**Product**

A compact brushless gimbal motor module: one powered rotary axis that also reports its angle.

**Who needs it**

A purchasing group of universities and public laboratories. Members build camera gimbals, small robot joints and spinning instruments, and want one axis for all three. It is bought by yearly tender, so every lot must be interchangeable and repairable.

**Performance**

- 24 V supply, 50 W output
- 0.2 N m continuous at 2,500 rpm; 0.5 N m for short moves
- Endless rotation both ways, with no rotational play at the output
- Absolute angle at switch-on, in steps of 0.05° or finer
- 2 kg payload, balanced about a vertical axis, upright or hanging, with no axial play at rest
- Survives a 98 N pull on the output, away from the mount, payload weight included
- 10,000 hours of bearing life upright at full speed

**Size and mass**

- At most 55 mm across and 55 mm high, without leads
- At most 400 g

**Interfaces**

- Host and payload: four M3 screws each, on a 25 mm circle. Host screws enter 4 mm, payload screws 5 mm
- The host plate is flat metal and carries heat away. Nothing may stand proud of the mounting face; leads leave sideways
- Power to the host's three-phase driver: keyed three-pole MR30, 3.5 mm pitch
- Angle signal: 3.3 V SPI, keyed six-pole PH plug, 2 mm pitch

**Environment and safety**

- Indoors, dry, 0 to 40 °C
- Each winding passes a 500 V insulation test to the body
- The axis may turn freely without power

**Service**

- Angle electronics and their cable can be changed, and the rotor taken out, with hand tools

**Volume and cost**

- 1,500 a year
- Mid-priced: cost counts, but tenders are also scored on repair and consistency

# The design

**Torque inside 55 mm**

The continuous point is 0.2 N m at 2,500 rpm: 0.2 × 262 rad/s = 52 W. The hard cases are 0.5 N m for short moves, 2 kg hanging from the rotor, and a 98 N pull.

A small fast motor with a planetary stage would give the torque easily, but gear teeth need backlash and the brief allows none. So the load bolts straight to the rotor.

An inner rotor in a 55 mm body loses about 13 mm of radius to housing, yoke and slots, which leaves the air gap at 14.5 mm. An outer rotor puts it at 20.2 mm. Torque for a given length and magnetic shear goes with radius squared, so the inner rotor needs 1.9 times the shear. The outer rotor also gives me a broad face for the payload screws. I take it, at 48 mm across.

For 1,500 motors a year I don't want a lamination die. A stock 40 mm stack with twelve teeth, 70 sheets of 0.35 mm, is 24.5 mm long and comes epoxy coated. Fourteen NdFeB arcs, 2 mm thick, run round it at a 0.4 mm gap.

Each tooth gets 13 turns of 0.75 mm wire, so 52 turns a phase. With an estimated 0.134 mWb a pole and a winding factor of 0.933, the line voltage peaks at √3 × 7 × 52 × 0.933 × 0.134 mWb = 0.079 V per rad/s. At 2,500 rpm that is 20.6 V of the 24. Fifteen turns would need 23.8 V and leave too little to drive the current.

The torque constant is 0.097 N m per ampere rms, so rated torque takes 2.1 A, or 4.8 A/mm² in the wire. Peak takes 5.2 A.

**A rotor that is light but carries flux**

The ring behind the magnets must be steel. Half a pole's flux passes through its 1.6 × 26.8 mm section: 0.067 mWb / 42.9 mm² = 1.6 T, before leakage.

A one-piece steel bell would save a joint. But the end cap weighs 43 g in aluminium and about 124 g in steel, which lifts the motor from 345 to 426 g, over the limit. So the cap is 6061-T6, and its spigot is pressed and bonded into an S355 sleeve with 0.06 mm of interference. Short fingers on the spigot space the magnets. Motor torque goes from magnets to sleeve to cap to load; the shaft sees only bearing drag.

The 5 mm shaft is hardened 420 stainless, pressed into the cap up to a collar. An interference of 0.012 mm gives about 105 MPa of contact pressure, and √3 × 105 = 182 MPa in the hub, two thirds of its yield. At a friction of 0.15 the seat grips with about 1.5 kN. A set screw on a flat secures it.

**Holding the rotor down**

The stack's 16 mm bore fixes the bearing tube. A 5 × 16 mm bearing is as large as the tube itself, so I use two 695 bearings, 5 × 13 × 4 mm, with centres 25 mm apart. They enter from opposite ends and stop on a land.

The hanging case sets the preload. Rotor and payload weigh 2.14 kg, or 21 N. A wave spring under the lower inner ring gives 30 N at 3 mm. At 18 N/mm I estimate 24 N at the worst length tolerance, still above 21 N. Shims could set it closer, but would have to be chosen for every motor.

The spring needs a seat on the shaft's tail, and the angle sensor needs a magnet there. One brass holder does both: a hexagon with an M3 stud, a spring seat and a pocket for the magnet. Its spigot stops 0.2 mm short of the lower inner ring. A pull beyond the preload lifts the rotor by that much, then the spigot carries it. That adds at most 98 / 4.15 mm² = 24 MPa to the tightening stress in the stud's 2.3 mm neck. Unscrewing the holder frees the rotor.

**Knowing the angle**

Hall switches at the magnets would give 7 × 6 = 42 steps a turn, 8.6° each, and no absolute angle. A 14-bit chip under a 6 mm magnet on the axis gives 360 / 16,384 = 0.022°. The chip faces away from the magnet and reads it through its 0.8 mm board. The model has the board and its socket, but not the chip yet. The bare side clears the magnet by 0.5 mm.

**A base that serves both faces**

Base and tube are one turned piece of 6061-T6. A separate tube would put a joint into both the bearing line and the heat path. A casting would need a die and still have to be bored. The lower seat is bored with the finished tube in a collet, so the alignment of the seats depends on that second chucking.

The motor loses about 7 W: 2 in copper and an estimated 5 in iron. From mid-stack down to its shoulder, the heat passes 8.8 mm of tube with a 106 mm² section and 3.5 mm with 68 mm² round the lower bearing. That costs 7 × (0.0088 / 0.000106 + 0.0035 / 0.000068) / 167 = 6 K.

The stack is bonded to the tube. A 2 × 6 mm pin lies partly in each as a key, and could take the peak reaction of 63 N alone at about 6 MPa.

The base is 10 mm high and used from both sides. On top, a ring-shaped board joins the windings in a star and takes three silicone leads. They run out through a rubber grommet in a notch that is open at the top, so the wired stator comes straight down and no lead is threaded through the base. Below, a 3.8 mm deep bay holds the sensor board, its plugged cable and a moulded PBT cover that also clamps the cable. The host's threads are blind, 4.4 mm deep, so no host screw can reach the winding. Where pockets above meet the bay below, 0.9 mm of floor remains.

**Putting it together**

Bearings go into the base first. Leads are soldered into the bare ring board, then the wound stack is joined to it, tested at 500 V, varnished and bonded over the tube. There it is tested at 500 V again, now to the base, because the soldered ends and leads lie close to its metal. The finished rotor is balanced and lowered in a guide, because the magnets pull hard. Holder and spring go in from below, then sensor board, cover and three M2 screws. Last, the angle offset is stored.

For service, cover, sensor board and holder come out through the mounting face, and the rotor then lifts off. A new sensor board needs a new offset. The bearings are bonded in, so changing them is a workshop job.

**Check against the brief**

- Size: met, 48 mm across and 48.5 mm high, with 55 mm allowed each way.
- Mass: 345 g by estimate; to be weighed.
- 24 V, 50 W, 0.2 N m at 2,500 rpm: met by calculation. The 20.6 V and the winding's own √3 × 3 A × 0.13 Ω = 0.7 V stay under 24 V. Flux and continuous temperature on a host plate, up to 40 °C, to be tested.
- 0.5 N m peak: 5.2 A by calculation; to be tested.
- Endless rotation, no rotational play: met. No cable crosses the joint, and every joint in the torque path is pressed, bonded or screwed.
- Angle steps: met, 0.022° against 0.05°. Accuracy depends on how well the magnet is centred and is to be tested.
- 2 kg without axial play: met upright. Hanging, it is 24 N against 21 N by calculation, but the 24 N leaves out the spring's own load tolerance, so this is to be tested. As 21 / 24 = 0.88, the spring's order must also rule out any that is 12% weak. A jolt can lift the rotor 0.2 mm.
- 98 N pull: to be tested. The lower bearing takes it at under a quarter of its static rating of about 430 N, but the spigot reaches only 0.4 mm past the ring's bore on each side, and the ring's rounded edge uses up part of that. The pressure on what is left has to be worked out from the bearing maker's edge radius.
- Bearing life: upright, the upper bearing carries 51 N. With an equivalent load of 74 N, (1,080 / 74)³ million turns is about 20,700 hours, where 10,000 are asked; met by calculation, grease life to be tested.
- Screws and plugs: met, with 4.4 mm of thread for the host's 4 mm and 6 mm for the payload's 5 mm, a three-pole MR30 and a six-pole PH. The latter is wired for SPI at 3.3 V.
- Flush mounting, side exit: met. The cover stays 0.2 mm inside the face.
- 500 V: to be tested on every stator, before and after it is bonded into its base.
- Indoor, dry use: met. There are no seals beyond bearing shields, grommet and a 0.7 mm running gap, so it must stay indoors.
- Service: met for sensor, cable and rotor, though the rotor needs its guide to go back in.
- Interchangeable lots: not shown. The drawings must still limit the position of both screw circles and the runout of the bearing seats.
- Volume: suits turned parts and two small moulds. Cost: not costed; the parts and hours have to be priced before a tender.

The output face has no pilot, so the payload is centred only by its screws. Tapped holes in the cap's rim take balance screws, but these can only trim the rotor: 2 kg sitting 0.1 mm off centre needs 2,000 × 0.1 / 24 = 8 g at the rim, and an M2 screw weighs well under 1 g. A payload for full speed must be trued to the rim before its screws are tightened, and what imbalance remains taken out on the payload itself.

design.py (build123d, millimetres) builds the pieces and their assembly, and ends with product, the parts list, where each made piece names the folder of its shop programs. Its other words: bodies: what moves as one, the first standing still; joins: how the copies of a body hold; joints: a tree, each at 0 in the pose drawn; flexible: thin and springy; cables: drawn only; order: each copy with the way it comes from, and how far; show: about six seconds of the product at work; stands: false if it is held, hung or bolted down; mounted: what a wall, door or bench holds; part_of: the larger machine; in_place: wound, tied or threaded where it sits; carries: the load of its use; yearly: how many are made in a year; spec: the ratings, loads, sizes and flows of such a product; drives: what moves each axis; tools: tool points with their payload.

FILE: design.py
"""Closed outer-rotor brushless motor, 12 teeth and 14 poles, with a shaft-end angle sensor."""

import math

from build123d import *


# Outside. Names that end in _Z are heights above the base's face.
BODY_D = 48
HEIGHT = 48.5
BASE_H = 10
RUNNING_GAP = 0.7
CAP_H = 11
SHAFT_D = 5
CAP_CHAMFER = 0.8
CHAMFER = 0.3
SEAM_CHAMFER = 0.1
LEAD_IN = 0.5
BOND = 0.05  # play for adhesive, on the diameter
BODY_R = BODY_D / 2
SLEEVE_Z = BASE_H + RUNNING_GAP
SLEEVE_H = HEIGHT - CAP_H - SLEEVE_Z
ROTOR_ANGLE = -76  # of the first load hole
BASE_ANGLE = 45  # of the lead exit

# Both end faces: 4 x M3 on PCD 25
MOUNT_PCD = 25
MOUNT_COUNT = 4
MOUNT_THREAD = 3
M3_DRILL_D = 2.5
MOUNT_SINK_D = 3.3
LOAD_THREAD_DEPTH = 6
LOAD_DRILL_DEPTH = 6.8
BASE_MOUNT_ANGLE = 45
BASE_THREAD_DEPTH, BASE_DRILL_DEPTH = 4.4, 5.2  # blind, so that no screw can reach the winding

# Rim of the cap
RIM_THREAD = 2
RIM_SINK_D = 2.5
RIM_HOLE_DROP = 4
RIM_THREAD_DEPTH = 4
M2_DRILL_D = 1.6
RIM_DRILL_DEPTH = 5.5
SET_ANGLE = -45
SET_DROP = 5
SET_ACCESS_D = 3.2
SET_ACCESS_DEPTH = 15
SET_THREAD = 3
SET_LENGTH = 5

# Stator core 4025, a stock stack
TEETH = 12
CORE_D = 40
CORE_Z = 11
CORE_ANGLE = -45  # of the first tooth, from the lead exit
SHEET = 0.35
SHEETS = 70
TOOTH_W = 3.2
TOOTH_ROOT = 10.1
TOOTH_NECK = 18.3
SLOT_MOUTH = 2
SLOT_FILLET = 0.2
EPOXY, EPOXY_BORE = 0.15, 19
CORE_H = SHEETS * SHEET
CORE_MID_Z = CORE_Z + CORE_H / 2
TOOTH_PITCH = 360 / TEETH

# Winding: each phase is one wire over four teeth, 13 turns a tooth in two layers
WIRE_D = 0.75
WIRE_PITCH = 0.81  # over the enamel
LAYER_TURNS = (8, 5)
PHASE_TEETH = ((0, 1), (1, -1), (6, -1), (7, 1))  # tooth and hand, in the order of winding
PHASE_ANGLES = [CORE_ANGLE + k * 120 for k in range(3)]
WIRE_BEND_R = 0.8
FIRST_TURN_X = 11.15
LEG_Y = (TOOTH_W + WIRE_PITCH) / 2 + EPOXY
END_TURN_Z = CORE_Z - WIRE_BEND_R
LINK_Z = END_TURN_Z - len(LAYER_TURNS) * WIRE_PITCH
CROSSOVER_R, CROSSOVER_BEND_R, CROSSOVER_STEPS = 10.4, 5, (6, 5)  # half teeth beside the core, then over the next phase's wire
WIRE_END_X, WIRE_END_L = 17.4, 0.7

# Rotor
POLES = 14
AIR_GAP = 0.4
MAGNET_T = 2
MAGNET_W = 7
SLEEVE_BORE = CORE_D + 2 * (AIR_GAP + MAGNET_T)
SPIGOT_D = SLEEVE_BORE + 0.06  # pressed and bonded
SPIGOT_H = HEIGHT - CAP_H - CORE_Z - CORE_H
FINGER_H = 1.5
FINGER_GAP = MAGNET_W + 0.1
CAP_BORE = 41.2
CAP_WEB = 8
CAP_DEPTH = CAP_H + SPIGOT_H + FINGER_H
BALANCE_D, BALANCE_DEPTH, BALANCE_R, BALANCE_ANGLE = 6, 4, 15.5, SET_ANGLE + 180

# Bearings 695
BEARING_D = 13
BEARING_W = 4
RING_BOND = 0.02  # play for retaining compound round the outer rings, on the diameter
INNER_RING_D = 7.6
SHIELD_BORE = 8.1
BALL_D, BALLS, RACE_R = 2, 8, 1.02
BALL_CIRCLE_R = (BEARING_D + SHAFT_D) / 4
LOWER_BEARING_Z = 10.5
BEARING_SPAN = 25
UPPER_BEARING_Z = LOWER_BEARING_Z + BEARING_SPAN
TUBE_TOP_Z = UPPER_BEARING_Z + BEARING_W

# Preload: the lower inner ring slides on the shaft, and a wave spring of 18 N/mm pushes it up. Over the tolerances
# of the lengths that is 24 to 32 N, more than the 21 N of a hanging rotor and payload; 50 K add 0.3 N
PRELOAD = 30
WAVE_D, WAVE_BORE, WAVE_T, WAVE_TURNS, WAVES = 7.6, 6, 0.25, 5, 2.5
WAVE_FREE, WAVE_FITTED = 4.7, 3
WAVE_PRESS = 0.1  # into each seat
WAVE_Z = LOWER_BEARING_Z - WAVE_FITTED
STOP_GAP = 0.2  # a harder pull lifts the rotor so far, until the magnet holder meets the ring

# Shaft
SHAFT_SEAT_D = SHAFT_D + 0.012  # n6, a light press fit in the cap
JOURNAL_D = SHAFT_D - 0.005  # g5, a sliding fit in both bearings
COLLAR_D = 7
SHAFT_SEAT_Z = HEIGHT - CAP_WEB
RELIEF_D, RELIEF_W = 4.8, 0.8
FLAT_DEPTH, FLAT_L = 0.5, 4
TAIL_Z = LOWER_BEARING_Z - STOP_GAP
TAIL_THREAD, TAIL_PITCH, TAIL_THREAD_DEPTH, TAIL_DRILL_DEPTH = 3, 0.5, 7, 8.5

# Base
FLOOR_Z = 6.5
RIM_BORE = 42
HUB_D = 18
TUBE_D = 16
TUBE_BORE = 11
SEAT_D = BEARING_D + RING_BOND
ENTRY_D = 13.6
PIN_D, PIN_L, PIN_R, PIN_Z, PIN_PLAY = 2, 6, 8.35, 30, 0.1  # ISO 2338, a round key between tube and core
WELL_X, WELL_W, WELL_L, WELL_Z = 17.25, 8.5, 19.5, 2
WELL_WALL = WELL_X + WELL_W / 2
NOTCH_W = 9
POCKET_X, POCKET_W, POCKET_L, POCKET_Z, POCKET_ANGLE = 17.5, 6.5, 11, 4.7, -14  # the angle counts from a phase's first tooth

# Winding board, phase leads and their plug
BOARD_T = 0.8
RING_BOARD_D, RING_BOARD_BORE = 41, HUB_D + 0.3
WIRE_HOLE_D = 1.05
PHASES = (-1, 0, 1)
LEAD_D, STRANDS_D, LEAD_PITCH, LEAD_HOLE_X, LEAD_Z = 1.6, 0.75, 2.6, 15.6, 4
GROMMET_L, GROMMET_SQUEEZE, GROMMET_LIP, GROMMET_FLANGE, GROMMET_HOLE_D = 2, 0.25, 1, 2, 1.4  # its holes grip the leads
PLUG_L, PLUG_W, PLUG_H, PLUG_PITCH = 12, 11.5, 5.2, 3.5  # MR30
PLUG_MOUTH, PLUG_WALL, PLUG_KEY, PLUG_PIN_D = 6, 0.6, 1.4, 2

# Angle sensor
SENSOR_BOARD_Z = 3
BAY_Z = SENSOR_BOARD_Z + BOARD_T
BAY_PLAY = 0.3
SENSOR_D = 17.4
SENSOR_ARM_W, SENSOR_TONGUE_W, SENSOR_TONGUE_L, SENSOR_FILLET = 6.5, 10.4, 23.3, 1
SENSOR_SCREW_R, SENSOR_ARM_ANGLES, CLAMP_SCREW = 11.5, (180, 270), (-2, 19.5)
SENSOR_THREAD, SENSOR_SCREW_L, SENSOR_HOLE_D = 2, 4, 2.2
SOCKET_W, SOCKET_L, SOCKET_H, SOCKET_POLES, SOCKET_PITCH = 7, 2.8, 1.75, 6, 0.8  # JST SUR
MOUTH_W, MOUTH_H, MOUTH_DEPTH, MOUTH_KEY, BLADE_W = 5.4, 1.2, 2, 0.4, 0.15
SOCKET_Y = 10
BOARD_PLUG_L = 1.1  # outside the socket
CONTACT_GRIP = 0.03
SENSOR_MAGNET_D, SENSOR_MAGNET_H, SENSOR_MAGNET_Z = 6, 2, BAY_Z + 0.5
SENSOR_MAGNET_EDGE = 0.2
HOLDER_AF, HOLDER_POCKET, HOLDER_SPIGOT_D = 8, 1.6, WAVE_BORE - 0.2
STUD_L, STUD_NECK_D, STUD_NECK_L, STUD_CHAMFER = 6, 2.3, 1.2, 0.4
HOLDER_Z = SENSOR_MAGNET_Z + SENSOR_MAGNET_H - HOLDER_POCKET
HOLDER_HEAD_H = WAVE_Z - HOLDER_Z
HOLDER_H = TAIL_Z - HOLDER_Z

# Sensor cover, sensor cable and its plug
COVER_Z, COVER_WALL, COVER_PLAY, COVER_DRAFT = 0.2, 0.8, 0.15, 1
COVER_H = SENSOR_BOARD_Z - COVER_Z
HEAD_RECESS_D = 4.4
ROOM_L = CLAMP_SCREW[1] - HEAD_RECESS_D / 2 - COVER_WALL
CABLE_D, CABLE_CORE_D, CABLE_X = 2, 0.4, 2.6
CABLE_Z = SENSOR_BOARD_Z - CABLE_D / 2
CLAMP_RIB_W, CLAMP_RIB_H, CLAMP_RIB_PITCH = 1, 0.35, 3
SENSOR_PLUG_W, SENSOR_PLUG_H, SENSOR_PLUG_L, SENSOR_PLUG_PITCH = 13.8, 4.5, 6.85, 2  # JST PH

# Both cables curve to their plugs behind the motor, the phase leads on the right and the sensor's on the left
CABLE_BEND_R, PLUG_X, PLUG_Y, FAN_L = 10, 12, 48, 8

ON_FOOT = (Align.CENTER, Align.CENTER, Align.MIN)
FROM_TOP = (Align.CENTER, Align.CENTER, Align.MAX)


def polar_point(radius, angle):
    return radius * math.cos(math.radians(angle)), radius * math.sin(math.radians(angle))


def turned(point, angle):
    cos, sin = polar_point(1, angle)
    return point[0] * cos - point[1] * sin, point[0] * sin + point[1] * cos


def half_section(points):
    """The (radius, height) outline of a turned piece."""
    with BuildSketch(Plane.XZ) as section:
        with BuildLine():
            Polyline(*points, close=True)
        make_face()
    return section.sketch


def sensor_outline(play, tongue, angles=SENSOR_ARM_ANGLES, blend=0):
    """A disc with a tongue along +y for socket and cable, and an arm to each screw beside it."""
    radius = SENSOR_D / 2 + play
    with BuildSketch() as outline:
        Circle(radius)
        Rectangle(SENSOR_TONGUE_W + 2 * play, tongue, align=(Align.CENTER, Align.MIN))
        for angle in angles:
            with Locations(polar_point(SENSOR_SCREW_R / 2, angle)):
                SlotCenterToCenter(SENSOR_SCREW_R, SENSOR_ARM_W + 2 * play, rotation=angle)
        if blend:
            fillet([v for v in outline.vertices() if math.isclose(math.hypot(v.X, v.Y), radius) and abs(v.Y) > blend], blend)
    return outline.sketch


def socket_mouth():
    """Two side ribs off the middle key the sensor's socket and its plug. x is the height."""
    with BuildSketch() as mouth:
        with Locations((SOCKET_H / 2, 0)):
            Rectangle(MOUTH_H, MOUTH_W)
            Rectangle(MOUTH_H / 2, MOUTH_W + 2 * MOUTH_KEY, align=(Align.MIN, Align.CENTER))
    return mouth.sketch


def socket_blades(width=BLADE_W):
    with BuildSketch() as blades:
        with Locations((SOCKET_H / 2, 0)):
            with GridLocations(0, SOCKET_PITCH, 1, SOCKET_POLES):
                Rectangle(MOUTH_H / 2, width)
    return blades.sketch


def slot_corners(coat=0):
    """The slot between the first two teeth, from its mouth round to its mouth."""
    half = TOOTH_PITCH / 2
    cos, sin = polar_point(1, half)
    root, neck, flank, mouth = TOOTH_ROOT + coat, TOOTH_NECK - coat, TOOTH_W / 2 + coat, SLOT_MOUTH / 2 - coat
    side = [turned((CORE_D / 2 + 0.3, -mouth), half), (neck, (neck * sin - mouth) / cos), (neck, flank), (root, flank)]
    return [*side, (root, root * sin / cos), *[turned((x, -y), TOOTH_PITCH) for x, y in reversed(side)]][::-1]


def slots(coat=0):
    with BuildSketch() as slot:
        Polygon(*slot_corners(coat), align=None)
        if not coat:
            fillet(slot.vertices(), SLOT_FILLET)
    with BuildSketch() as pattern:
        with PolarLocations(0, TEETH):
            add(slot.sketch)
    return pattern.sketch


def coil_corners(tooth, hand, enter_z, leave_z):
    """The wire's corners round one tooth, as (x, y, z, bend radius). It is drawn tight over the coated edges, and steps on across the top."""
    corners, x, under = [], FIRST_TURN_X, (enter_z, WIRE_BEND_R)
    for layer, turns in enumerate(LAYER_TURNS):
        y, radius = hand * (LEG_Y + layer * WIRE_PITCH), WIRE_BEND_R + layer * WIRE_PITCH
        step = -WIRE_PITCH if layer else WIRE_PITCH
        above, below = (CORE_Z + CORE_H + radius, radius), (CORE_Z - radius, radius)
        for _ in range(turns):
            corners += [(x, -y, *under), (x, -y, *above), (x + step, y, *above), (x + step, y, *below)]
            x, under = x + step, below
    corners[-1] = (x, y, leave_z, WIRE_BEND_R)
    return [(*turned(corner, tooth * TOOTH_PITCH), *corner[2:]) for corner in corners]


def winding_corners():
    """One phase from its start in the winding board: two neighbouring teeth, half way round the hub, the two opposite, and back into the board."""
    over = END_TURN_Z - WIRE_PITCH
    levels = [(LINK_Z, LINK_Z), (LINK_Z, END_TURN_Z), (over, LINK_Z), (LINK_Z, LINK_Z)]
    first, second, third, fourth = (coil_corners(*tooth, *level) for tooth, level in zip(PHASE_TEETH, levels))
    heights = [END_TURN_Z] * CROSSOVER_STEPS[0] + [over] * CROSSOVER_STEPS[1]
    crossover = [(*polar_point(CROSSOVER_R, (k + 1) * TOOTH_PITCH / 2), z, CROSSOVER_BEND_R if k else WIRE_BEND_R) for k, z in enumerate(heights)]
    start, finish = ([(*end, LINK_Z, WIRE_BEND_R), (*end, FLOOR_Z - WIRE_END_L, 0)] for end in (WIRE_START, WIRE_FINISH))
    return start[::-1] + first + second + crossover + third + fourth + finish


WIRE_START = (WIRE_END_X, -LEG_Y)
WIRE_FINISH = turned((WIRE_END_X, LEG_Y + WIRE_PITCH), PHASE_TEETH[-1][0] * TOOTH_PITCH)
LEAD_HOLES = [(LEAD_HOLE_X, phase * LEAD_PITCH) for phase in PHASES]
SENSOR_SCREWS = [CLAMP_SCREW, *[polar_point(SENSOR_SCREW_R, angle) for angle in SENSOR_ARM_ANGLES]]
SENSOR_HOLES = [(-x, y) for x, y in SENSOR_SCREWS]  # the board lies with its parts down


def make_base():
    rim, hub, tube, seat, land = RIM_BORE / 2, HUB_D / 2, TUBE_D / 2, SEAT_D / 2, TUBE_BORE / 2
    with BuildPart() as base:
        revolve(half_section([
            (ENTRY_D / 2, 0), (BODY_R - CHAMFER, 0), (BODY_R, CHAMFER), (BODY_R, BASE_H - CHAMFER), (BODY_R - CHAMFER, BASE_H),
            (rim, BASE_H), (rim, FLOOR_Z), (hub, FLOOR_Z), (hub, CORE_Z - CHAMFER), (hub - CHAMFER, CORE_Z), (tube, CORE_Z),
            (tube, TUBE_TOP_Z - LEAD_IN), (tube - LEAD_IN, TUBE_TOP_Z), (seat + CHAMFER, TUBE_TOP_Z), (seat, TUBE_TOP_Z - CHAMFER),
            (seat, UPPER_BEARING_Z), (land, UPPER_BEARING_Z), (land, LOWER_BEARING_Z + BEARING_W), (seat, LOWER_BEARING_Z + BEARING_W),
            (seat, LOWER_BEARING_Z), (ENTRY_D / 2, LOWER_BEARING_Z - LEAD_IN)]), Axis.Z)
        # Sensor bay, out to the rim for the cable
        extrude(sensor_outline(BAY_PLAY, BODY_R), BAY_Z, mode=Mode.SUBTRACT)
        # Well for the phase leads
        with BuildSketch(Plane.XY.offset(WELL_Z)):
            with Locations((WELL_X, 0)):
                SlotOverall(WELL_L, WELL_W, rotation=90)
                # Notch through the rim, open at the top: leads and grommet come down into it with the stator
                Rectangle(BODY_R, NOTCH_W, align=(Align.MIN, Align.CENTER))
        extrude(amount=BASE_H, mode=Mode.SUBTRACT)
        # Pockets under the joints of the winding's ends
        with BuildSketch(Plane.XY.offset(POCKET_Z)):
            with PolarLocations(POCKET_X, len(PHASES), CORE_ANGLE + POCKET_ANGLE):
                SlotOverall(POCKET_L, POCKET_W, rotation=90)
        extrude(amount=BASE_H, mode=Mode.SUBTRACT)
        # Groove for the core pin
        with Locations((*polar_point(PIN_R, CORE_ANGLE), PIN_Z)):
            Cylinder(PIN_D / 2, TUBE_TOP_Z, align=ON_FOOT, mode=Mode.SUBTRACT)
        with PolarLocations(MOUNT_PCD / 2, MOUNT_COUNT, BASE_MOUNT_ANGLE):
            with Locations(Rot(180, 0, 0)):
                CounterSinkHole(MOUNT_THREAD / 2, MOUNT_SINK_D / 2, BASE_THREAD_DEPTH, 90)
                Hole(M3_DRILL_D / 2, BASE_DRILL_DEPTH)
        with Locations(*SENSOR_SCREWS):
            Hole(SENSOR_THREAD / 2)
    return base.part


def make_rotor_cap():
    """The origin lies in the output face."""
    bore, spigot = SHAFT_D / 2, SPIGOT_D / 2
    with BuildPart() as cap:
        revolve(half_section([
            (bore, 0), (BODY_R - CAP_CHAMFER, 0), (BODY_R, -CAP_CHAMFER), (BODY_R, SEAM_CHAMFER - CAP_H), (BODY_R - SEAM_CHAMFER, -CAP_H),
            (spigot, -CAP_H), (spigot, LEAD_IN - CAP_DEPTH), (spigot - CHAMFER, -CAP_DEPTH), (CAP_BORE / 2, -CAP_DEPTH),
            (CAP_BORE / 2, -CAP_WEB), (bore + CHAMFER, -CAP_WEB), (bore, CHAMFER - CAP_WEB)]), Axis.Z)
        # Fingers that space the magnets
        with BuildSketch(Plane.XY.offset(-CAP_DEPTH)):
            with PolarLocations(CAP_BORE / 2, POLES):
                Rectangle(3 * MAGNET_T, FINGER_GAP)
        extrude(amount=FINGER_H, mode=Mode.SUBTRACT)
        # Load holes, with chamfered mouths
        with PolarLocations(MOUNT_PCD / 2, MOUNT_COUNT):
            CounterSinkHole(MOUNT_THREAD / 2, MOUNT_SINK_D / 2, LOAD_THREAD_DEPTH, 90)
            Hole(M3_DRILL_D / 2, LOAD_DRILL_DEPTH)
        # Tapped holes in the rim, for balance screws or a load
        with PolarLocations(BODY_R, MOUNT_COUNT):
            with Locations(Location((0, 0, -RIM_HOLE_DROP), (0, 90, 0))):
                CounterSinkHole(RIM_THREAD / 2, RIM_SINK_D / 2, RIM_THREAD_DEPTH, 90)
                Hole(M2_DRILL_D / 2, RIM_DRILL_DEPTH)
        # Way to the set screw, and its thread
        with Locations(Rot(0, 0, SET_ANGLE) * Location((BODY_R, 0, -SET_DROP), (0, 90, 0))):
            CounterBoreHole(SET_THREAD / 2, SET_ACCESS_D / 2, SET_ACCESS_DEPTH, BODY_R)
        # Balances the way to the set screw
        with Locations(Location((*polar_point(BALANCE_R, BALANCE_ANGLE), -CAP_WEB), (180, 0, 0))):
            Hole(BALANCE_D / 2, BALANCE_DEPTH)
    return cap.part


def make_rotor_sleeve():
    bore = SLEEVE_BORE / 2
    with BuildPart() as sleeve:
        revolve(half_section([
            (bore + CHAMFER, 0), (BODY_R - SEAM_CHAMFER, 0), (BODY_R, SEAM_CHAMFER), (BODY_R, SLEEVE_H - SEAM_CHAMFER),
            (BODY_R - SEAM_CHAMFER, SLEEVE_H), (bore + CHAMFER, SLEEVE_H), (bore, SLEEVE_H - CHAMFER), (bore, CHAMFER)]), Axis.Z)
    return sleeve.part


def make_shaft():
    """Heights as in the motor. The collar takes the press, stops the cap and stands on the upper bearing."""
    journal, seat, collar, relief = JOURNAL_D / 2, SHAFT_SEAT_D / 2, COLLAR_D / 2, RELIEF_D / 2
    with BuildPart() as shaft:
        revolve(half_section([
            (0, TAIL_Z), (journal - CHAMFER, TAIL_Z), (journal, TAIL_Z + CHAMFER),
            (journal, TUBE_TOP_Z - RELIEF_W), (relief, TUBE_TOP_Z - RELIEF_W), (relief, TUBE_TOP_Z), (collar, TUBE_TOP_Z),
            (collar, SHAFT_SEAT_Z), (relief, SHAFT_SEAT_Z), (relief, SHAFT_SEAT_Z + RELIEF_W), (seat, SHAFT_SEAT_Z + RELIEF_W),
            (seat, HEIGHT - CHAMFER), (seat - CHAMFER, HEIGHT), (0, HEIGHT)]), Axis.Z)
        # Thread for the magnet holder
        with Locations(Location((0, 0, TAIL_Z), (180, 0, 0))):
            CounterBoreHole(M3_DRILL_D / 2, TAIL_THREAD / 2, TAIL_THREAD_DEPTH, TAIL_DRILL_DEPTH)
        # Flat for the set screw
        with BuildSketch(Plane.YZ.offset(SHAFT_D / 2 - FLAT_DEPTH)):
            with Locations((0, HEIGHT - SET_DROP)):
                Rectangle(SHAFT_D, FLAT_L)
        extrude(amount=SHAFT_D, mode=Mode.SUBTRACT)
    return shaft.part


def make_stator_core():
    pattern = slots()
    with BuildPart() as core:
        with BuildSketch():
            Circle(CORE_D / 2)
            Circle((TUBE_D + BOND) / 2, mode=Mode.SUBTRACT)
            with Locations((PIN_R, 0)):
                Circle((PIN_D + PIN_PLAY) / 2, mode=Mode.SUBTRACT)
            add(pattern, mode=Mode.SUBTRACT)
        extrude(amount=CORE_H)
    return core.part


def make_slot_insulation():
    """The epoxy coat on the slot walls and both ends of the core. Bore, seat and pole faces stay bare."""
    bare, coated = slots(), slots(EPOXY)
    with BuildPart() as insulation:
        with BuildSketch():
            add(bare)
            Circle(CORE_D / 2 - CHAMFER, mode=Mode.INTERSECT)
        extrude(amount=CORE_H)
        with BuildSketch(Plane.XY.offset(-EPOXY), Plane.XY.offset(CORE_H)):
            Circle(CORE_D / 2 - CHAMFER)
            Circle(EPOXY_BORE / 2, mode=Mode.SUBTRACT)
        extrude(amount=EPOXY)
        extrude(coated, 2 * CORE_H, both=True, mode=Mode.SUBTRACT)
    return insulation.part


def make_winding():
    """Heights as in the motor."""
    path = winding_corners()
    corners, radii = [Vector(point[:3]) for point in path], [point[3] for point in path[1:]]
    with BuildPart() as winding:
        with BuildLine() as wire:
            reached, runs = corners[0], []
            for before, corner, after, radius in zip(corners, corners[1:], corners[2:], radii):
                way, onward = (corner - before).normalized(), (after - corner).normalized()
                setback = radius * math.tan(math.radians(way.get_angle(onward) / 2))
                start, end = corner - way * setback, corner + onward * setback
                runs += [Edge.make_line(reached, start), Edge.make_tangent_arc(start, way, end)]
                reached = end
            add([*runs, Edge.make_line(reached, corners[-1])])
        with BuildSketch(Plane(corners[0])):
            Circle(WIRE_D / 2)
        sweep(path=wire.line)
    return winding.part


def make_winding_board():
    with BuildPart() as board:
        with BuildSketch():
            Circle(RING_BOARD_D / 2)
            Circle(RING_BOARD_BORE / 2, mode=Mode.SUBTRACT)
            with Locations(*LEAD_HOLES, *[turned(end, angle) for end in (WIRE_START, WIRE_FINISH) for angle in PHASE_ANGLES]):
                Circle(WIRE_HOLE_D / 2, mode=Mode.SUBTRACT)
        extrude(amount=BOARD_T)
    return board.part


def make_grommet():
    """z runs along the leads and y up. The flange, below z = 0, lies behind the rim and under the winding board, which keep it in."""
    from_floor = (Align.CENTER, Align.MIN)
    with BuildPart() as grommet:
        for width, top, length in ((NOTCH_W + 2 * GROMMET_SQUEEZE, BASE_H - CHAMFER, GROMMET_L), (NOTCH_W + 2 * GROMMET_LIP, FLOOR_Z, -GROMMET_FLANGE)):
            with BuildSketch() as outline:
                with Locations((0, WELL_Z - LEAD_Z)):
                    Rectangle(width, top - WELL_Z, align=from_floor)
                fillet(outline.vertices(), LEAD_IN)
            extrude(amount=length)
        with GridLocations(LEAD_PITCH, 0, len(PHASES), 1):
            Hole(GROMMET_HOLE_D / 2)
    return grommet.part


def make_phase_plug():
    """Its mouth looks along +z; two cut corners key it."""
    with BuildPart() as plug:
        with BuildSketch() as shell:
            Rectangle(PLUG_W, PLUG_H)
            chamfer(shell.vertices().group_by(Axis.Y)[-1], PLUG_KEY)
        extrude(amount=PLUG_L)
        with BuildSketch(Plane.XY.offset(PLUG_L)):
            add(shell.sketch)
            offset(amount=-PLUG_WALL, kind=Kind.INTERSECTION)
        extrude(amount=-PLUG_MOUTH, mode=Mode.SUBTRACT)
        with BuildSketch(Plane.XY.offset(PLUG_L - PLUG_MOUTH)):
            with GridLocations(PLUG_PITCH, 0, len(PHASES), 1):
                Circle(PLUG_PIN_D / 2)
        extrude(amount=PLUG_MOUTH - PLUG_WALL)
    return plug.part


def make_magnet():
    with BuildPart() as magnet:
        with BuildSketch():
            Circle((SLEEVE_BORE - BOND) / 2)
            Circle(CORE_D / 2 + AIR_GAP, mode=Mode.SUBTRACT)
            Rectangle(BODY_R, MAGNET_W, align=(Align.MIN, Align.CENTER), mode=Mode.INTERSECT)
        extrude(amount=CORE_H)
    return magnet.part


def make_magnet_holder():
    """It screws home against the shaft's tail and keeps the rotor on. Its head seats the wave spring; its spigot centres that and is the hard stop."""
    pocket, flats, spigot, neck, stud = (SENSOR_MAGNET_D + BOND) / 2, HOLDER_AF / 2, HOLDER_SPIGOT_D / 2, STUD_NECK_D / 2, TAIL_THREAD / 2
    face, bevel, tip = flats - SEAM_CHAMFER, 1, HOLDER_H + STUD_L
    with BuildPart() as holder:
        revolve(half_section([
            (pocket + CHAMFER, 0), (face, 0), (face + bevel, bevel), (face + bevel, HOLDER_HEAD_H - bevel), (face, HOLDER_HEAD_H),
            (spigot, HOLDER_HEAD_H), (spigot, HOLDER_H),
            (neck, HOLDER_H), (neck, HOLDER_H + STUD_NECK_L), (stud, HOLDER_H + STUD_NECK_L), (stud, tip - STUD_CHAMFER), (stud - STUD_CHAMFER, tip),
            (0, tip), (0, HOLDER_POCKET), (pocket, HOLDER_POCKET), (pocket, CHAMFER)]), Axis.Z)
        with BuildSketch():
            RegularPolygon(flats, 6, major_radius=False)
        extrude(amount=tip, mode=Mode.INTERSECT)
    return holder.part


def make_sensor_magnet():
    with BuildPart() as magnet:
        Cylinder(SENSOR_MAGNET_D / 2, SENSOR_MAGNET_H, align=ON_FOOT)
        chamfer(magnet.edges().filter_by(GeomType.CIRCLE), SENSOR_MAGNET_EDGE)
    return magnet.part


def make_sensor_board():
    outline = sensor_outline(0, SENSOR_TONGUE_L, [180 - angle for angle in SENSOR_ARM_ANGLES], SENSOR_FILLET)
    with BuildPart() as board:
        extrude(outline, BOARD_T)
        with Locations(*SENSOR_HOLES):
            Hole(SENSOR_HOLE_D / 2)
    return board.part


def cover_blank():
    """The cover's outside with its sunk screw seats. z = 0 is the rim, which lies on the sensor board."""
    outline = sensor_outline(BAY_PLAY - COVER_PLAY, SENSOR_TONGUE_L, blend=CHAMFER)
    with BuildPart() as blank:
        extrude(outline, -COVER_H, taper=COVER_DRAFT)
        with BuildSketch(Plane.XY.offset(-COVER_H)):
            with Locations(*SENSOR_SCREWS):
                Circle(HEAD_RECESS_D / 2)
        extrude(amount=COVER_H - COVER_WALL, taper=COVER_DRAFT, mode=Mode.SUBTRACT)
        with Locations(*SENSOR_SCREWS):
            Hole(SENSOR_HOLE_D / 2)
    return blank.part


def make_sensor_cover():
    blank, room = cover_blank(), sensor_outline(BAY_PLAY - COVER_PLAY - COVER_WALL, ROOM_L, (), SENSOR_FILLET)
    with BuildPart() as cover:
        add(blank)
        # Room for chip, socket and plug
        extrude(room, COVER_WALL - COVER_H, taper=COVER_DRAFT, mode=Mode.SUBTRACT)
        fillet(cover.edges(Select.LAST).group_by(Axis.Z)[0], CHAMFER)
        # Channel for the cable
        with BuildSketch():
            with Locations((CABLE_X, 0)):
                Rectangle(CABLE_D + COVER_PLAY, BODY_R, align=(Align.CENTER, Align.MIN))
        extrude(amount=-CABLE_D, taper=COVER_DRAFT, mode=Mode.SUBTRACT)
        # Two ribs beside a screw squeeze the cable's jacket against the board
        with BuildSketch(Plane.XY.offset(-CABLE_D)):
            with Locations((CABLE_X, CLAMP_SCREW[1])):
                with GridLocations(0, CLAMP_RIB_PITCH, 1, 2):
                    Rectangle(CABLE_D + COVER_WALL, CLAMP_RIB_W)
        extrude(amount=CLAMP_RIB_H)
    return cover.part


def make_sensor_socket():
    """It stands on z = 0 with its mouth toward +y."""
    back, mouth, blades = Plane.ZX.offset(SOCKET_L / 2 - MOUTH_DEPTH), socket_mouth(), socket_blades()
    with BuildPart() as socket:
        Box(SOCKET_W, SOCKET_L, SOCKET_H, align=ON_FOOT)
        extrude(back * mouth, MOUTH_DEPTH, mode=Mode.SUBTRACT)
        extrude(back * blades, MOUTH_DEPTH - MOUTH_KEY)
    return socket.part


def make_board_plug():
    """The sensor cable's inner plug, as it sits in its socket. Its contacts grip the blades."""
    back, mouth, blades = Plane.ZX.offset(SOCKET_L / 2 - MOUTH_DEPTH), socket_mouth(), socket_blades(BLADE_W - CONTACT_GRIP)
    with BuildPart() as plug:
        extrude(back * mouth, MOUTH_DEPTH + BOARD_PLUG_L)
        extrude(back * blades, MOUTH_DEPTH, mode=Mode.SUBTRACT)
    return plug.part


def make_sensor_plug():
    """The sensor cable's outer plug. Its contacts look along +z; a rib keys it."""
    rib_w, rib_h, contact = 8, 1, 1
    with BuildPart() as plug:
        with BuildSketch():
            with Locations((0, -rib_h / 2)):
                Rectangle(SENSOR_PLUG_W, SENSOR_PLUG_H - rib_h)
            Rectangle(rib_w, SENSOR_PLUG_H)
        extrude(amount=SENSOR_PLUG_L)
        with BuildSketch(Plane.XY.offset(SENSOR_PLUG_L)):
            with GridLocations(SENSOR_PLUG_PITCH, 0, SOCKET_POLES, 1):
                Rectangle(contact, contact)
        extrude(amount=-SENSOR_PLUG_L / 2, mode=Mode.SUBTRACT)
    return plug.part


def make_core_pin():
    with BuildPart() as pin:
        Cylinder(PIN_D / 2, PIN_L, align=ON_FOOT)
        chamfer(pin.edges().filter_by(GeomType.CIRCLE), PIN_D / 10)
    return pin.part


def make_bearing_outer_ring():
    """With its shields and balls."""
    with BuildPart() as ring:
        Cylinder(BEARING_D / 2, BEARING_W, align=ON_FOOT)
        chamfer(ring.edges().filter_by(GeomType.CIRCLE), CHAMFER)
        Hole(SHIELD_BORE / 2)
        with Locations((0, 0, BEARING_W / 2)):
            with PolarLocations(BALL_CIRCLE_R, BALLS, 180 / BALLS):
                Sphere(BALL_D / 2)
    return ring.part


def make_bearing_inner_ring():
    with BuildPart() as ring:
        Cylinder(INNER_RING_D / 2, BEARING_W, align=ON_FOOT)
        Hole(SHAFT_D / 2)
        with Locations((0, 0, BEARING_W / 2)):
            Torus(BALL_CIRCLE_R, RACE_R, mode=Mode.SUBTRACT)
    return ring.part


def make_wave_spring():
    """Flat wire, coiled crest to crest. It stands on z = 0."""
    steps, crest_gap = 30, 0.02
    height = WAVE_FITTED + 2 * WAVE_PRESS
    strip = WAVE_T + crest_gap

    def level(turn):
        """Where the wire meets the turn below it, or its seat."""
        if turn < 1:
            return 0
        return strip + (turn - 1) / (WAVE_TURNS - 1) * (height - 2 * strip) if turn <= WAVE_TURNS else height

    def rise(turn):
        return level(turn) + (level(turn + 1) - level(turn) - strip) * math.sin(math.pi * WAVES * turn) ** 2 - WAVE_PRESS

    turns = [k / steps for k in range(WAVE_TURNS * steps + 1)]
    rims = [Edge.make_spline([Vector(*polar_point(d / 2, 360 * turn), rise(turn)) for turn in turns], parameters=turns) for d in (WAVE_BORE, WAVE_D)]
    with BuildPart() as spring:
        add(Solid.extrude(Face.make_surface_from_curves(*rims), (0, 0, WAVE_T)))
    return spring.part


def make_set_screw():
    socket_af, socket_depth, point = 1.5, 2, 0.36  # ISO 4026 M3
    with BuildPart() as screw:
        Cylinder(SET_THREAD / 2, SET_LENGTH, align=FROM_TOP)
        chamfer(screw.edges().sort_by(Axis.Z)[0], point)
        with BuildSketch():
            RegularPolygon(socket_af / 2, 6, major_radius=False)
        extrude(amount=-socket_depth, mode=Mode.SUBTRACT)
    return screw.part


def make_board_screw():
    head_d, head_h, recess, recess_w = 4, 1.6, 2, 0.5  # ISO 7045 M2
    with BuildPart() as screw:
        Cylinder(head_d / 2, head_h, align=ON_FOOT)
        fillet(screw.edges().sort_by(Axis.Z)[-1], head_h / 2)
        Cylinder(SENSOR_THREAD / 2, SENSOR_SCREW_L, align=FROM_TOP)
        with BuildSketch(Plane.XY.offset(head_h)):
            Rectangle(recess, recess_w)
            Rectangle(recess_w, recess)
        extrude(amount=-recess / 2, mode=Mode.SUBTRACT)
    return screw.part


STATOR = Rot(0, 0, BASE_ANGLE)
CORE = STATOR * Rot(0, 0, CORE_ANGLE)
ROTOR = Rot(0, 0, ROTOR_ANGLE)
SOCKET = STATOR * Pos(0, SOCKET_Y, SENSOR_BOARD_Z) * Rot(0, 180, 0)
OUTWARD = Location(Plane.YZ)  # lays a piece's z along +x
BACKWARD = Rot(0, 0, 90) * OUTWARD  # and along +y
POLE_PITCH = 360 / POLES

if __name__ == "__main__":
    winding, magnet, board_screw = make_winding(), make_magnet(), make_board_screw()
    outer_ring, inner_ring = make_bearing_outer_ring(), make_bearing_inner_ring()
    assembly = Compound(children=[
        STATOR * make_base(),  # Base-1
        CORE * Pos(0, 0, CORE_Z) * make_stator_core(),  # Stator core-1
        CORE * Pos(0, 0, CORE_Z) * make_slot_insulation(),  # Slot insulation-1
        CORE * Pos(PIN_R, 0, PIN_Z) * make_core_pin(),  # Core pin-1
        *[STATOR * Rot(0, 0, angle) * winding for angle in PHASE_ANGLES],  # Stator winding
        STATOR * Pos(0, 0, FLOOR_Z) * make_winding_board(),  # Winding board-1
        STATOR * Pos(WELL_WALL, 0, LEAD_Z) * OUTWARD * make_grommet(),  # Grommet-1
        Pos(PLUG_X, PLUG_Y, PLUG_H / 2) * BACKWARD * make_phase_plug(),  # Phase plug-1
        *[Pos(0, 0, z) * outer_ring for z in (LOWER_BEARING_Z, UPPER_BEARING_Z)],  # Bearing outer ring
        *[Pos(0, 0, z) * inner_ring for z in (LOWER_BEARING_Z, UPPER_BEARING_Z)],  # Bearing inner ring
        ROTOR * Pos(0, 0, HEIGHT) * make_rotor_cap(),  # Rotor cap-1
        ROTOR * Pos(0, 0, SLEEVE_Z) * make_rotor_sleeve(),  # Rotor sleeve-1
        *[ROTOR * Rot(0, 0, k * POLE_PITCH) * Pos(0, 0, CORE_Z) * magnet for k in range(0, POLES, 2)],  # North magnet
        *[ROTOR * Rot(0, 0, k * POLE_PITCH) * Pos(0, 0, CORE_Z) * magnet for k in range(1, POLES, 2)],  # South magnet
        ROTOR * Rot(0, 0, SET_ANGLE) * make_shaft(),  # Shaft-1
        ROTOR * Rot(0, 0, SET_ANGLE) * Pos(SHAFT_D / 2 - FLAT_DEPTH + SET_LENGTH, 0, HEIGHT - SET_DROP) * OUTWARD * make_set_screw(),  # Set screw-1
        Pos(0, 0, WAVE_Z) * make_wave_spring(),  # Wave spring-1
        Pos(0, 0, HOLDER_Z) * make_magnet_holder(),  # Magnet holder-1
        Pos(0, 0, SENSOR_MAGNET_Z) * make_sensor_magnet(),  # Sensor magnet-1
        STATOR * Pos(0, 0, BAY_Z) * Rot(0, 180, 0) * make_sensor_board(),  # Sensor board-1
        SOCKET * make_sensor_socket(),  # Sensor socket-1
        SOCKET * make_board_plug(),  # Board plug-1
        Pos(-PLUG_X, PLUG_Y, SENSOR_PLUG_H / 2) * BACKWARD * make_sensor_plug(),  # Sensor plug-1
        STATOR * Pos(0, 0, SENSOR_BOARD_Z) * make_sensor_cover(),  # Sensor cover-1
        *[STATOR * Pos(*at, SENSOR_BOARD_Z - COVER_WALL) * Rot(0, 180, 0) * board_screw for at in SENSOR_SCREWS],  # Board screw
    ])


def copies(name, count):
    return [f"{name}-{k + 1}" for k in range(count)]


def on_base(x, y, z):
    """A point or direction of the base, in the product's frame."""
    return [*turned((x, y), BASE_ANGLE), z]


def cable(diameter, finish, *points):
    return {"d": diameter, "finish": finish, "through": [["stator", at, way] for at, way in points]}


def to_plug(bearing, aside, z, plug):
    """A cable's points from where it leaves the rim, aside to the left of that bearing, round one bend to its plug."""
    swing = 90 - bearing
    radius = math.copysign(CABLE_BEND_R, swing)
    out, across = turned((0, aside - radius), swing)
    return [([*turned((BODY_R, aside), bearing), z], [*polar_point(1, bearing), 0]),
            ([*turned((BODY_R + out, radius + across), bearing), z], BACK), (plug, BACK)]


def fan(angle, way, pitch, plug, jacket):
    """The sensor cable's cores, from a plug's contacts to the end of the jacket. Both places are turned by the angle."""
    cores = []
    for k in range(SOCKET_POLES):
        aside, nest = k - (SOCKET_POLES - 1) / 2, CABLE_CORE_D / 2
        ends = [(plug[0] + aside * pitch, *plug[1:]), (jacket[0] + aside * nest, jacket[1], jacket[2] + (nest if k % 2 else -nest))]
        cores.append(cable(CABLE_CORE_D, "grey plastic", *[([*turned(end, angle), end[2]], way) for end in ends]))
    return cores


WINDINGS = copies("Stator winding", len(PHASES))
MAGNETS = copies("North magnet", POLES // 2) + copies("South magnet", POLES // 2)
UP, DOWN, BACK, FRONT = [0, 0, 1], [0, 0, -1], [0, 1, 0], [0, -1, 0]
OUT, ALONG_TONGUE = on_base(1, 0, 0), on_base(0, 1, 0)
JACKET_START, JACKET_END = [CABLE_X, ROOM_L, CABLE_Z], [-PLUG_X, PLUG_Y - FAN_L, SENSOR_PLUG_H / 2]
STRIPPED_X = LEAD_HOLE_X + FLOOR_Z - LEAD_Z
STACK = "stator lamination stack 4025, 12 slots, bore 16: 70 interlocked sheets of silicon steel M270-35A, epoxy coated 0.15, class F"

product = {
    "name": "Outer-rotor brushless gimbal motor, 24 V 50 W",
    "yearly": 1500,
    "pieces": {
        "Base": {"folder": "base", "material": "aluminium 6061-T6", "finish": "black anodised"},
        "Rotor cap": {"folder": "rotor_cap", "material": "aluminium 6061-T6", "finish": "black anodised"},
        "Rotor sleeve": {"folder": "rotor_sleeve", "material": "structural steel S355", "finish": "black paint"},
        "Shaft": {"folder": "shaft", "material": "stainless steel 420", "finish": "stainless steel",
                  "threads": [{"male": False, "d": TAIL_THREAD, "pitch": TAIL_PITCH, "from": [0, 0, TAIL_Z], "to": [0, 0, TAIL_Z + TAIL_THREAD_DEPTH]}]},
        "Winding board": {"folder": "winding_board", "material": "FR4", "finish": "green plastic"},
        "Grommet": {"folder": "grommet", "material": "rubber NBR", "finish": "black rubber"},
        "Magnet holder": {"folder": "magnet_holder", "material": "brass C360", "finish": "brass",  # 0.25 N m, with removable threadlocker
                          "threads": [{"male": True, "d": TAIL_THREAD, "pitch": TAIL_PITCH, "from": [0, 0, HOLDER_H + STUD_NECK_L], "to": [0, 0, HOLDER_H + STUD_L]}]},
        "Sensor board": {"folder": "sensor_board", "material": "FR4", "finish": "green plastic"},
        "Sensor cover": {"folder": "sensor_cover", "material": "PBT-GF30", "finish": "black plastic"},
        # The stack comes from a lamination works with its coat on
        "Stator core": {"bought": STACK, "material": "silicon steel", "finish": "steel", "grams": 111},
        "Slot insulation": {"bought": STACK, "material": "epoxy resin", "finish": "#2f7d5b plastic", "grams": 1.8},
        # Only the wire is bought: the maker needle-winds it onto the teeth, strips and tins its two ends, and varnishes the stator
        "Stator winding": {"bought": "enamelled copper winding wire 0.75, IEC 60317-13 grade 1, class 200, 3.3 m off the spool", "material": "copper",
                           "finish": "copper", "grams": 12.8},
        "North magnet": {"bought": "arc magnet NdFeB N38SH 24.5 x 7 x 2, north inward", "material": "NdFeB", "finish": "nickel", "grams": 2.55},
        "South magnet": {"bought": "arc magnet NdFeB N38SH 24.5 x 7 x 2, south inward", "material": "NdFeB", "finish": "nickel", "grams": 2.55},
        "Sensor magnet": {"bought": "disc magnet NdFeB N38SH 6 x 2, two poles, magnetised across its diameter", "material": "NdFeB", "finish": "nickel", "grams": 0.42},
        "Bearing outer ring": {"bought": "BEARING 695"},
        "Bearing inner ring": {"bought": "BEARING 695"},
        "Core pin": {"bought": f"ISO2338 {PIN_D}x{PIN_L}"},
        "Wave spring": {"bought": f"crest-to-crest wave spring for bore 8, free height {WAVE_FREE}, {PRELOAD} N at {WAVE_FITTED}", "material": "spring steel",
                        "finish": "blackened steel", "grams": 0.17, "flexible": True},
        "Set screw": {"bought": "ISO4026 M3x5"},  # with threadlocker
        "Board screw": {"bought": f"ISO7045 M{SENSOR_THREAD}x{SENSOR_SCREW_L}"},  # A2 stainless, with threadlocker
        "Sensor socket": {"bought": "JST SM06B-SURS-TF keyed socket, 6 poles, 0.5 A", "material": "PA6-GF30", "finish": "#e6dfc8 plastic", "grams": 0.05},
        "Board plug": {"bought": "JST 06SUR-32S keyed plug, 6 poles, 0.5 A", "material": "PA6", "finish": "#e6dfc8 plastic", "grams": 0.03},
        "Sensor plug": {"bought": "JST PHR-6 keyed plug, 6 poles, 2 A", "material": "PA6", "finish": "#e6dfc8 plastic", "grams": 0.4},
        "Phase plug": {"bought": "MR30-M keyed plug, 3 poles, 15 A", "material": "PA6", "finish": "black plastic", "grams": 1.2},
    },
    "bodies": {
        "stator": ["Base-1"],
        "rotor": ["Rotor cap-1", "Rotor sleeve-1", "Shaft-1", "Set screw-1", *MAGNETS, *copies("Bearing inner ring", 2),
                  "Wave spring-1", "Magnet holder-1", "Sensor magnet-1"],
    },
    "joins": [
        ["Rotor cap-1", "Rotor sleeve-1", "press"],  # pressed with retaining compound, so bonded too
        ["Shaft-1", "Rotor cap-1", "press"],
        ["Sensor magnet-1", "Magnet holder-1", "glue"],
        *[[magnet, "Rotor sleeve-1", "glue"] for magnet in MAGNETS],
        *[[ring, "Base-1", "glue"] for ring in copies("Bearing outer ring", 2)],
        ["Grommet-1", "Base-1", "press"],
        ["Sensor socket-1", "Sensor board-1", "solder"],
        ["Board plug-1", "Sensor socket-1", "press"],
        ["Stator core-1", "Base-1", "glue"],
        ["Core pin-1", "Stator core-1", "glue"],
        ["Winding board-1", "Base-1", "glue"],  # flat on the floor, centred by the hub
        *[[winding, "Slot insulation-1", "glue"] for winding in WINDINGS],  # impregnating varnish
        *[[winding, "Winding board-1", "solder"] for winding in WINDINGS],
    ],
    "joints": [{"name": "spin", "type": "hinge", "on": "stator", "moves": "rotor", "at": [0, 0, CORE_MID_Z], "axis": UP}],
    # Direct drive. 52 turns a phase and 0.134 mWb a pole give 0.097 N m/A rms, 2900 rpm free and 2500 rpm loaded on 24 V.
    "drives": [{"joint": "spin", "by": ["Stator winding-1", "Rotor sleeve-1"], "rated": 0.2, "peak": 0.5, "speed": 15000, "brake": False}],
    "tools": [{"on": "Rotor cap-1", "at": [0, 0, HEIGHT], "payload_kg": 2}],
    "carries": [{"on": ["Rotor cap-1"], "newtons": 20}],
    # Motor rail: 24 V from the host's three-phase driver, 2.1 A rms rated and 5.2 A rms peak.
    #   Phase plug (15 A) -> leads U, W, V (22 AWG silicone, 8 A) -> grommet -> winding board -> one winding a phase -> star point on that board.
    # Sensor rail: 3.3 V, 15 mA from the same driver.
    #   Sensor plug -> cable of 6 x 32 AWG (3.3 V, GND, CSn, CLK, MISO, MOSI) -> clamp in the cover -> board plug -> sensor socket -> AS5048A.
    # There is no brake or fan. The host's fuse and stop button cut the driver's 24 V.
    "cables": [
        # Each phase lead's stripped end turns up into its plated hole
        *[cable(STRANDS_D, "tin", (on_base(x, y, FLOOR_Z), DOWN), (on_base(STRIPPED_X, y, LEAD_Z), OUT)) for x, y in LEAD_HOLES],
        *[cable(LEAD_D, "black rubber", (on_base(STRIPPED_X, phase * LEAD_PITCH, LEAD_Z), OUT),
                *to_plug(BASE_ANGLE, phase * LEAD_PITCH, LEAD_Z, [PLUG_X - phase * PLUG_PITCH, PLUG_Y, PLUG_H / 2])) for phase in PHASES],
        *fan(BASE_ANGLE, ALONG_TONGUE, SOCKET_PITCH, (0, SOCKET_Y + SOCKET_L / 2 + BOARD_PLUG_L, SENSOR_BOARD_Z - SOCKET_H / 2), JACKET_START),
        cable(CABLE_D, "black rubber", (on_base(*JACKET_START), ALONG_TONGUE), *to_plug(BASE_ANGLE + 90, -CABLE_X, CABLE_Z, JACKET_END)),
        *fan(0, FRONT, SENSOR_PLUG_PITCH, (-PLUG_X, PLUG_Y, SENSOR_PLUG_H / 2), JACKET_END),
    ],
    "order": [
        {"put": ["Base-1"]},
        {"put": ["Bearing outer ring-1", "Bearing inner ring-1"], "from": DOWN, "travel": 20},
        {"put": ["Bearing outer ring-2", "Bearing inner ring-2"], "from": UP, "travel": 10},
        # The leads, with plug and grommet on them, are soldered into the bare board and trimmed in plain view, 1.7 short of the end turns
        {"group": "lead set", "steps": [
            {"put": ["Winding board-1"]},
            {"put": ["Grommet-1", "Phase plug-1"], "from": DOWN, "travel": 10}]},
        {"group": "wound stator", "steps": [
            {"put": ["Stator core-1", "Slot insulation-1"]},
            *[{"put": [winding], "in_place": "wound"} for winding in WINDINGS],  # three needles lay them at once
            {"put": ["@lead set"], "from": DOWN, "travel": 10}]},  # the six ends are left long, fed through one by one, soldered and trimmed
        {"put": ["@wound stator"], "from": UP, "travel": 45},
        {"put": ["Core pin-1"], "from": UP, "travel": 12},
        {"group": "rotor bell", "steps": [
            {"put": ["Rotor cap-1"]},
            {"put": ["Rotor sleeve-1"], "from": DOWN, "travel": 10},
            {"put": MAGNETS, "from": DOWN, "travel": 30},
            {"put": ["Shaft-1"], "from": DOWN, "travel": 45},  # pressed by a tube that bears on its collar
            {"put": ["Set screw-1"], "from": [*polar_point(1, ROTOR_ANGLE + SET_ANGLE), 0], "travel": 25}]},
        {"put": ["@rotor bell"], "from": UP, "travel": 40},
        {"group": "rotor retainer", "steps": [
            {"put": ["Magnet holder-1"]},
            {"put": ["Sensor magnet-1"], "from": DOWN, "travel": 5},
            {"put": ["Wave spring-1"], "from": UP, "travel": 12}]},
        {"put": ["@rotor retainer"], "from": DOWN, "travel": 20},
        {"group": "angle sensor", "steps": [
            {"put": ["Sensor board-1"]},
            {"put": ["Sensor socket-1"], "from": DOWN, "travel": 5},
            {"put": ["Board plug-1", "Sensor plug-1"], "from": ALONG_TONGUE, "travel": 15}]},
        {"put": ["@angle sensor"], "from": DOWN, "travel": 10},
        {"put": ["Sensor cover-1"], "from": DOWN, "travel": 10},
        {"put": copies("Board screw", len(SENSOR_SCREWS)), "from": DOWN, "travel": 10},
    ],
    "show": [{"move": {"spin": 90}, "seconds": 1}, {"move": {"spin": -90}, "seconds": 1.5}, {"move": {"spin": 720}, "seconds": 3.5, "steady": True}],
    "stands": False, "mounted": ["Base-1"], "part_of": "camera gimbal or robot joint",  # four M3 screws of the host take the reaction torque
    "spec": {"size": [None, BODY_D, HEIGHT], "grams": 345, "volts": 24, "watts": 50,
             "mates": [["Rotor cap-1", "PCD 25"], ["Base-1", "PCD 25"]],
             "loads": [{"joint": "spin", "newton_metres": 0.5}, {"on": "Rotor cap-1", "newtons": 98, "way": UP, "at": [0, 0, HEIGHT]}]},
}
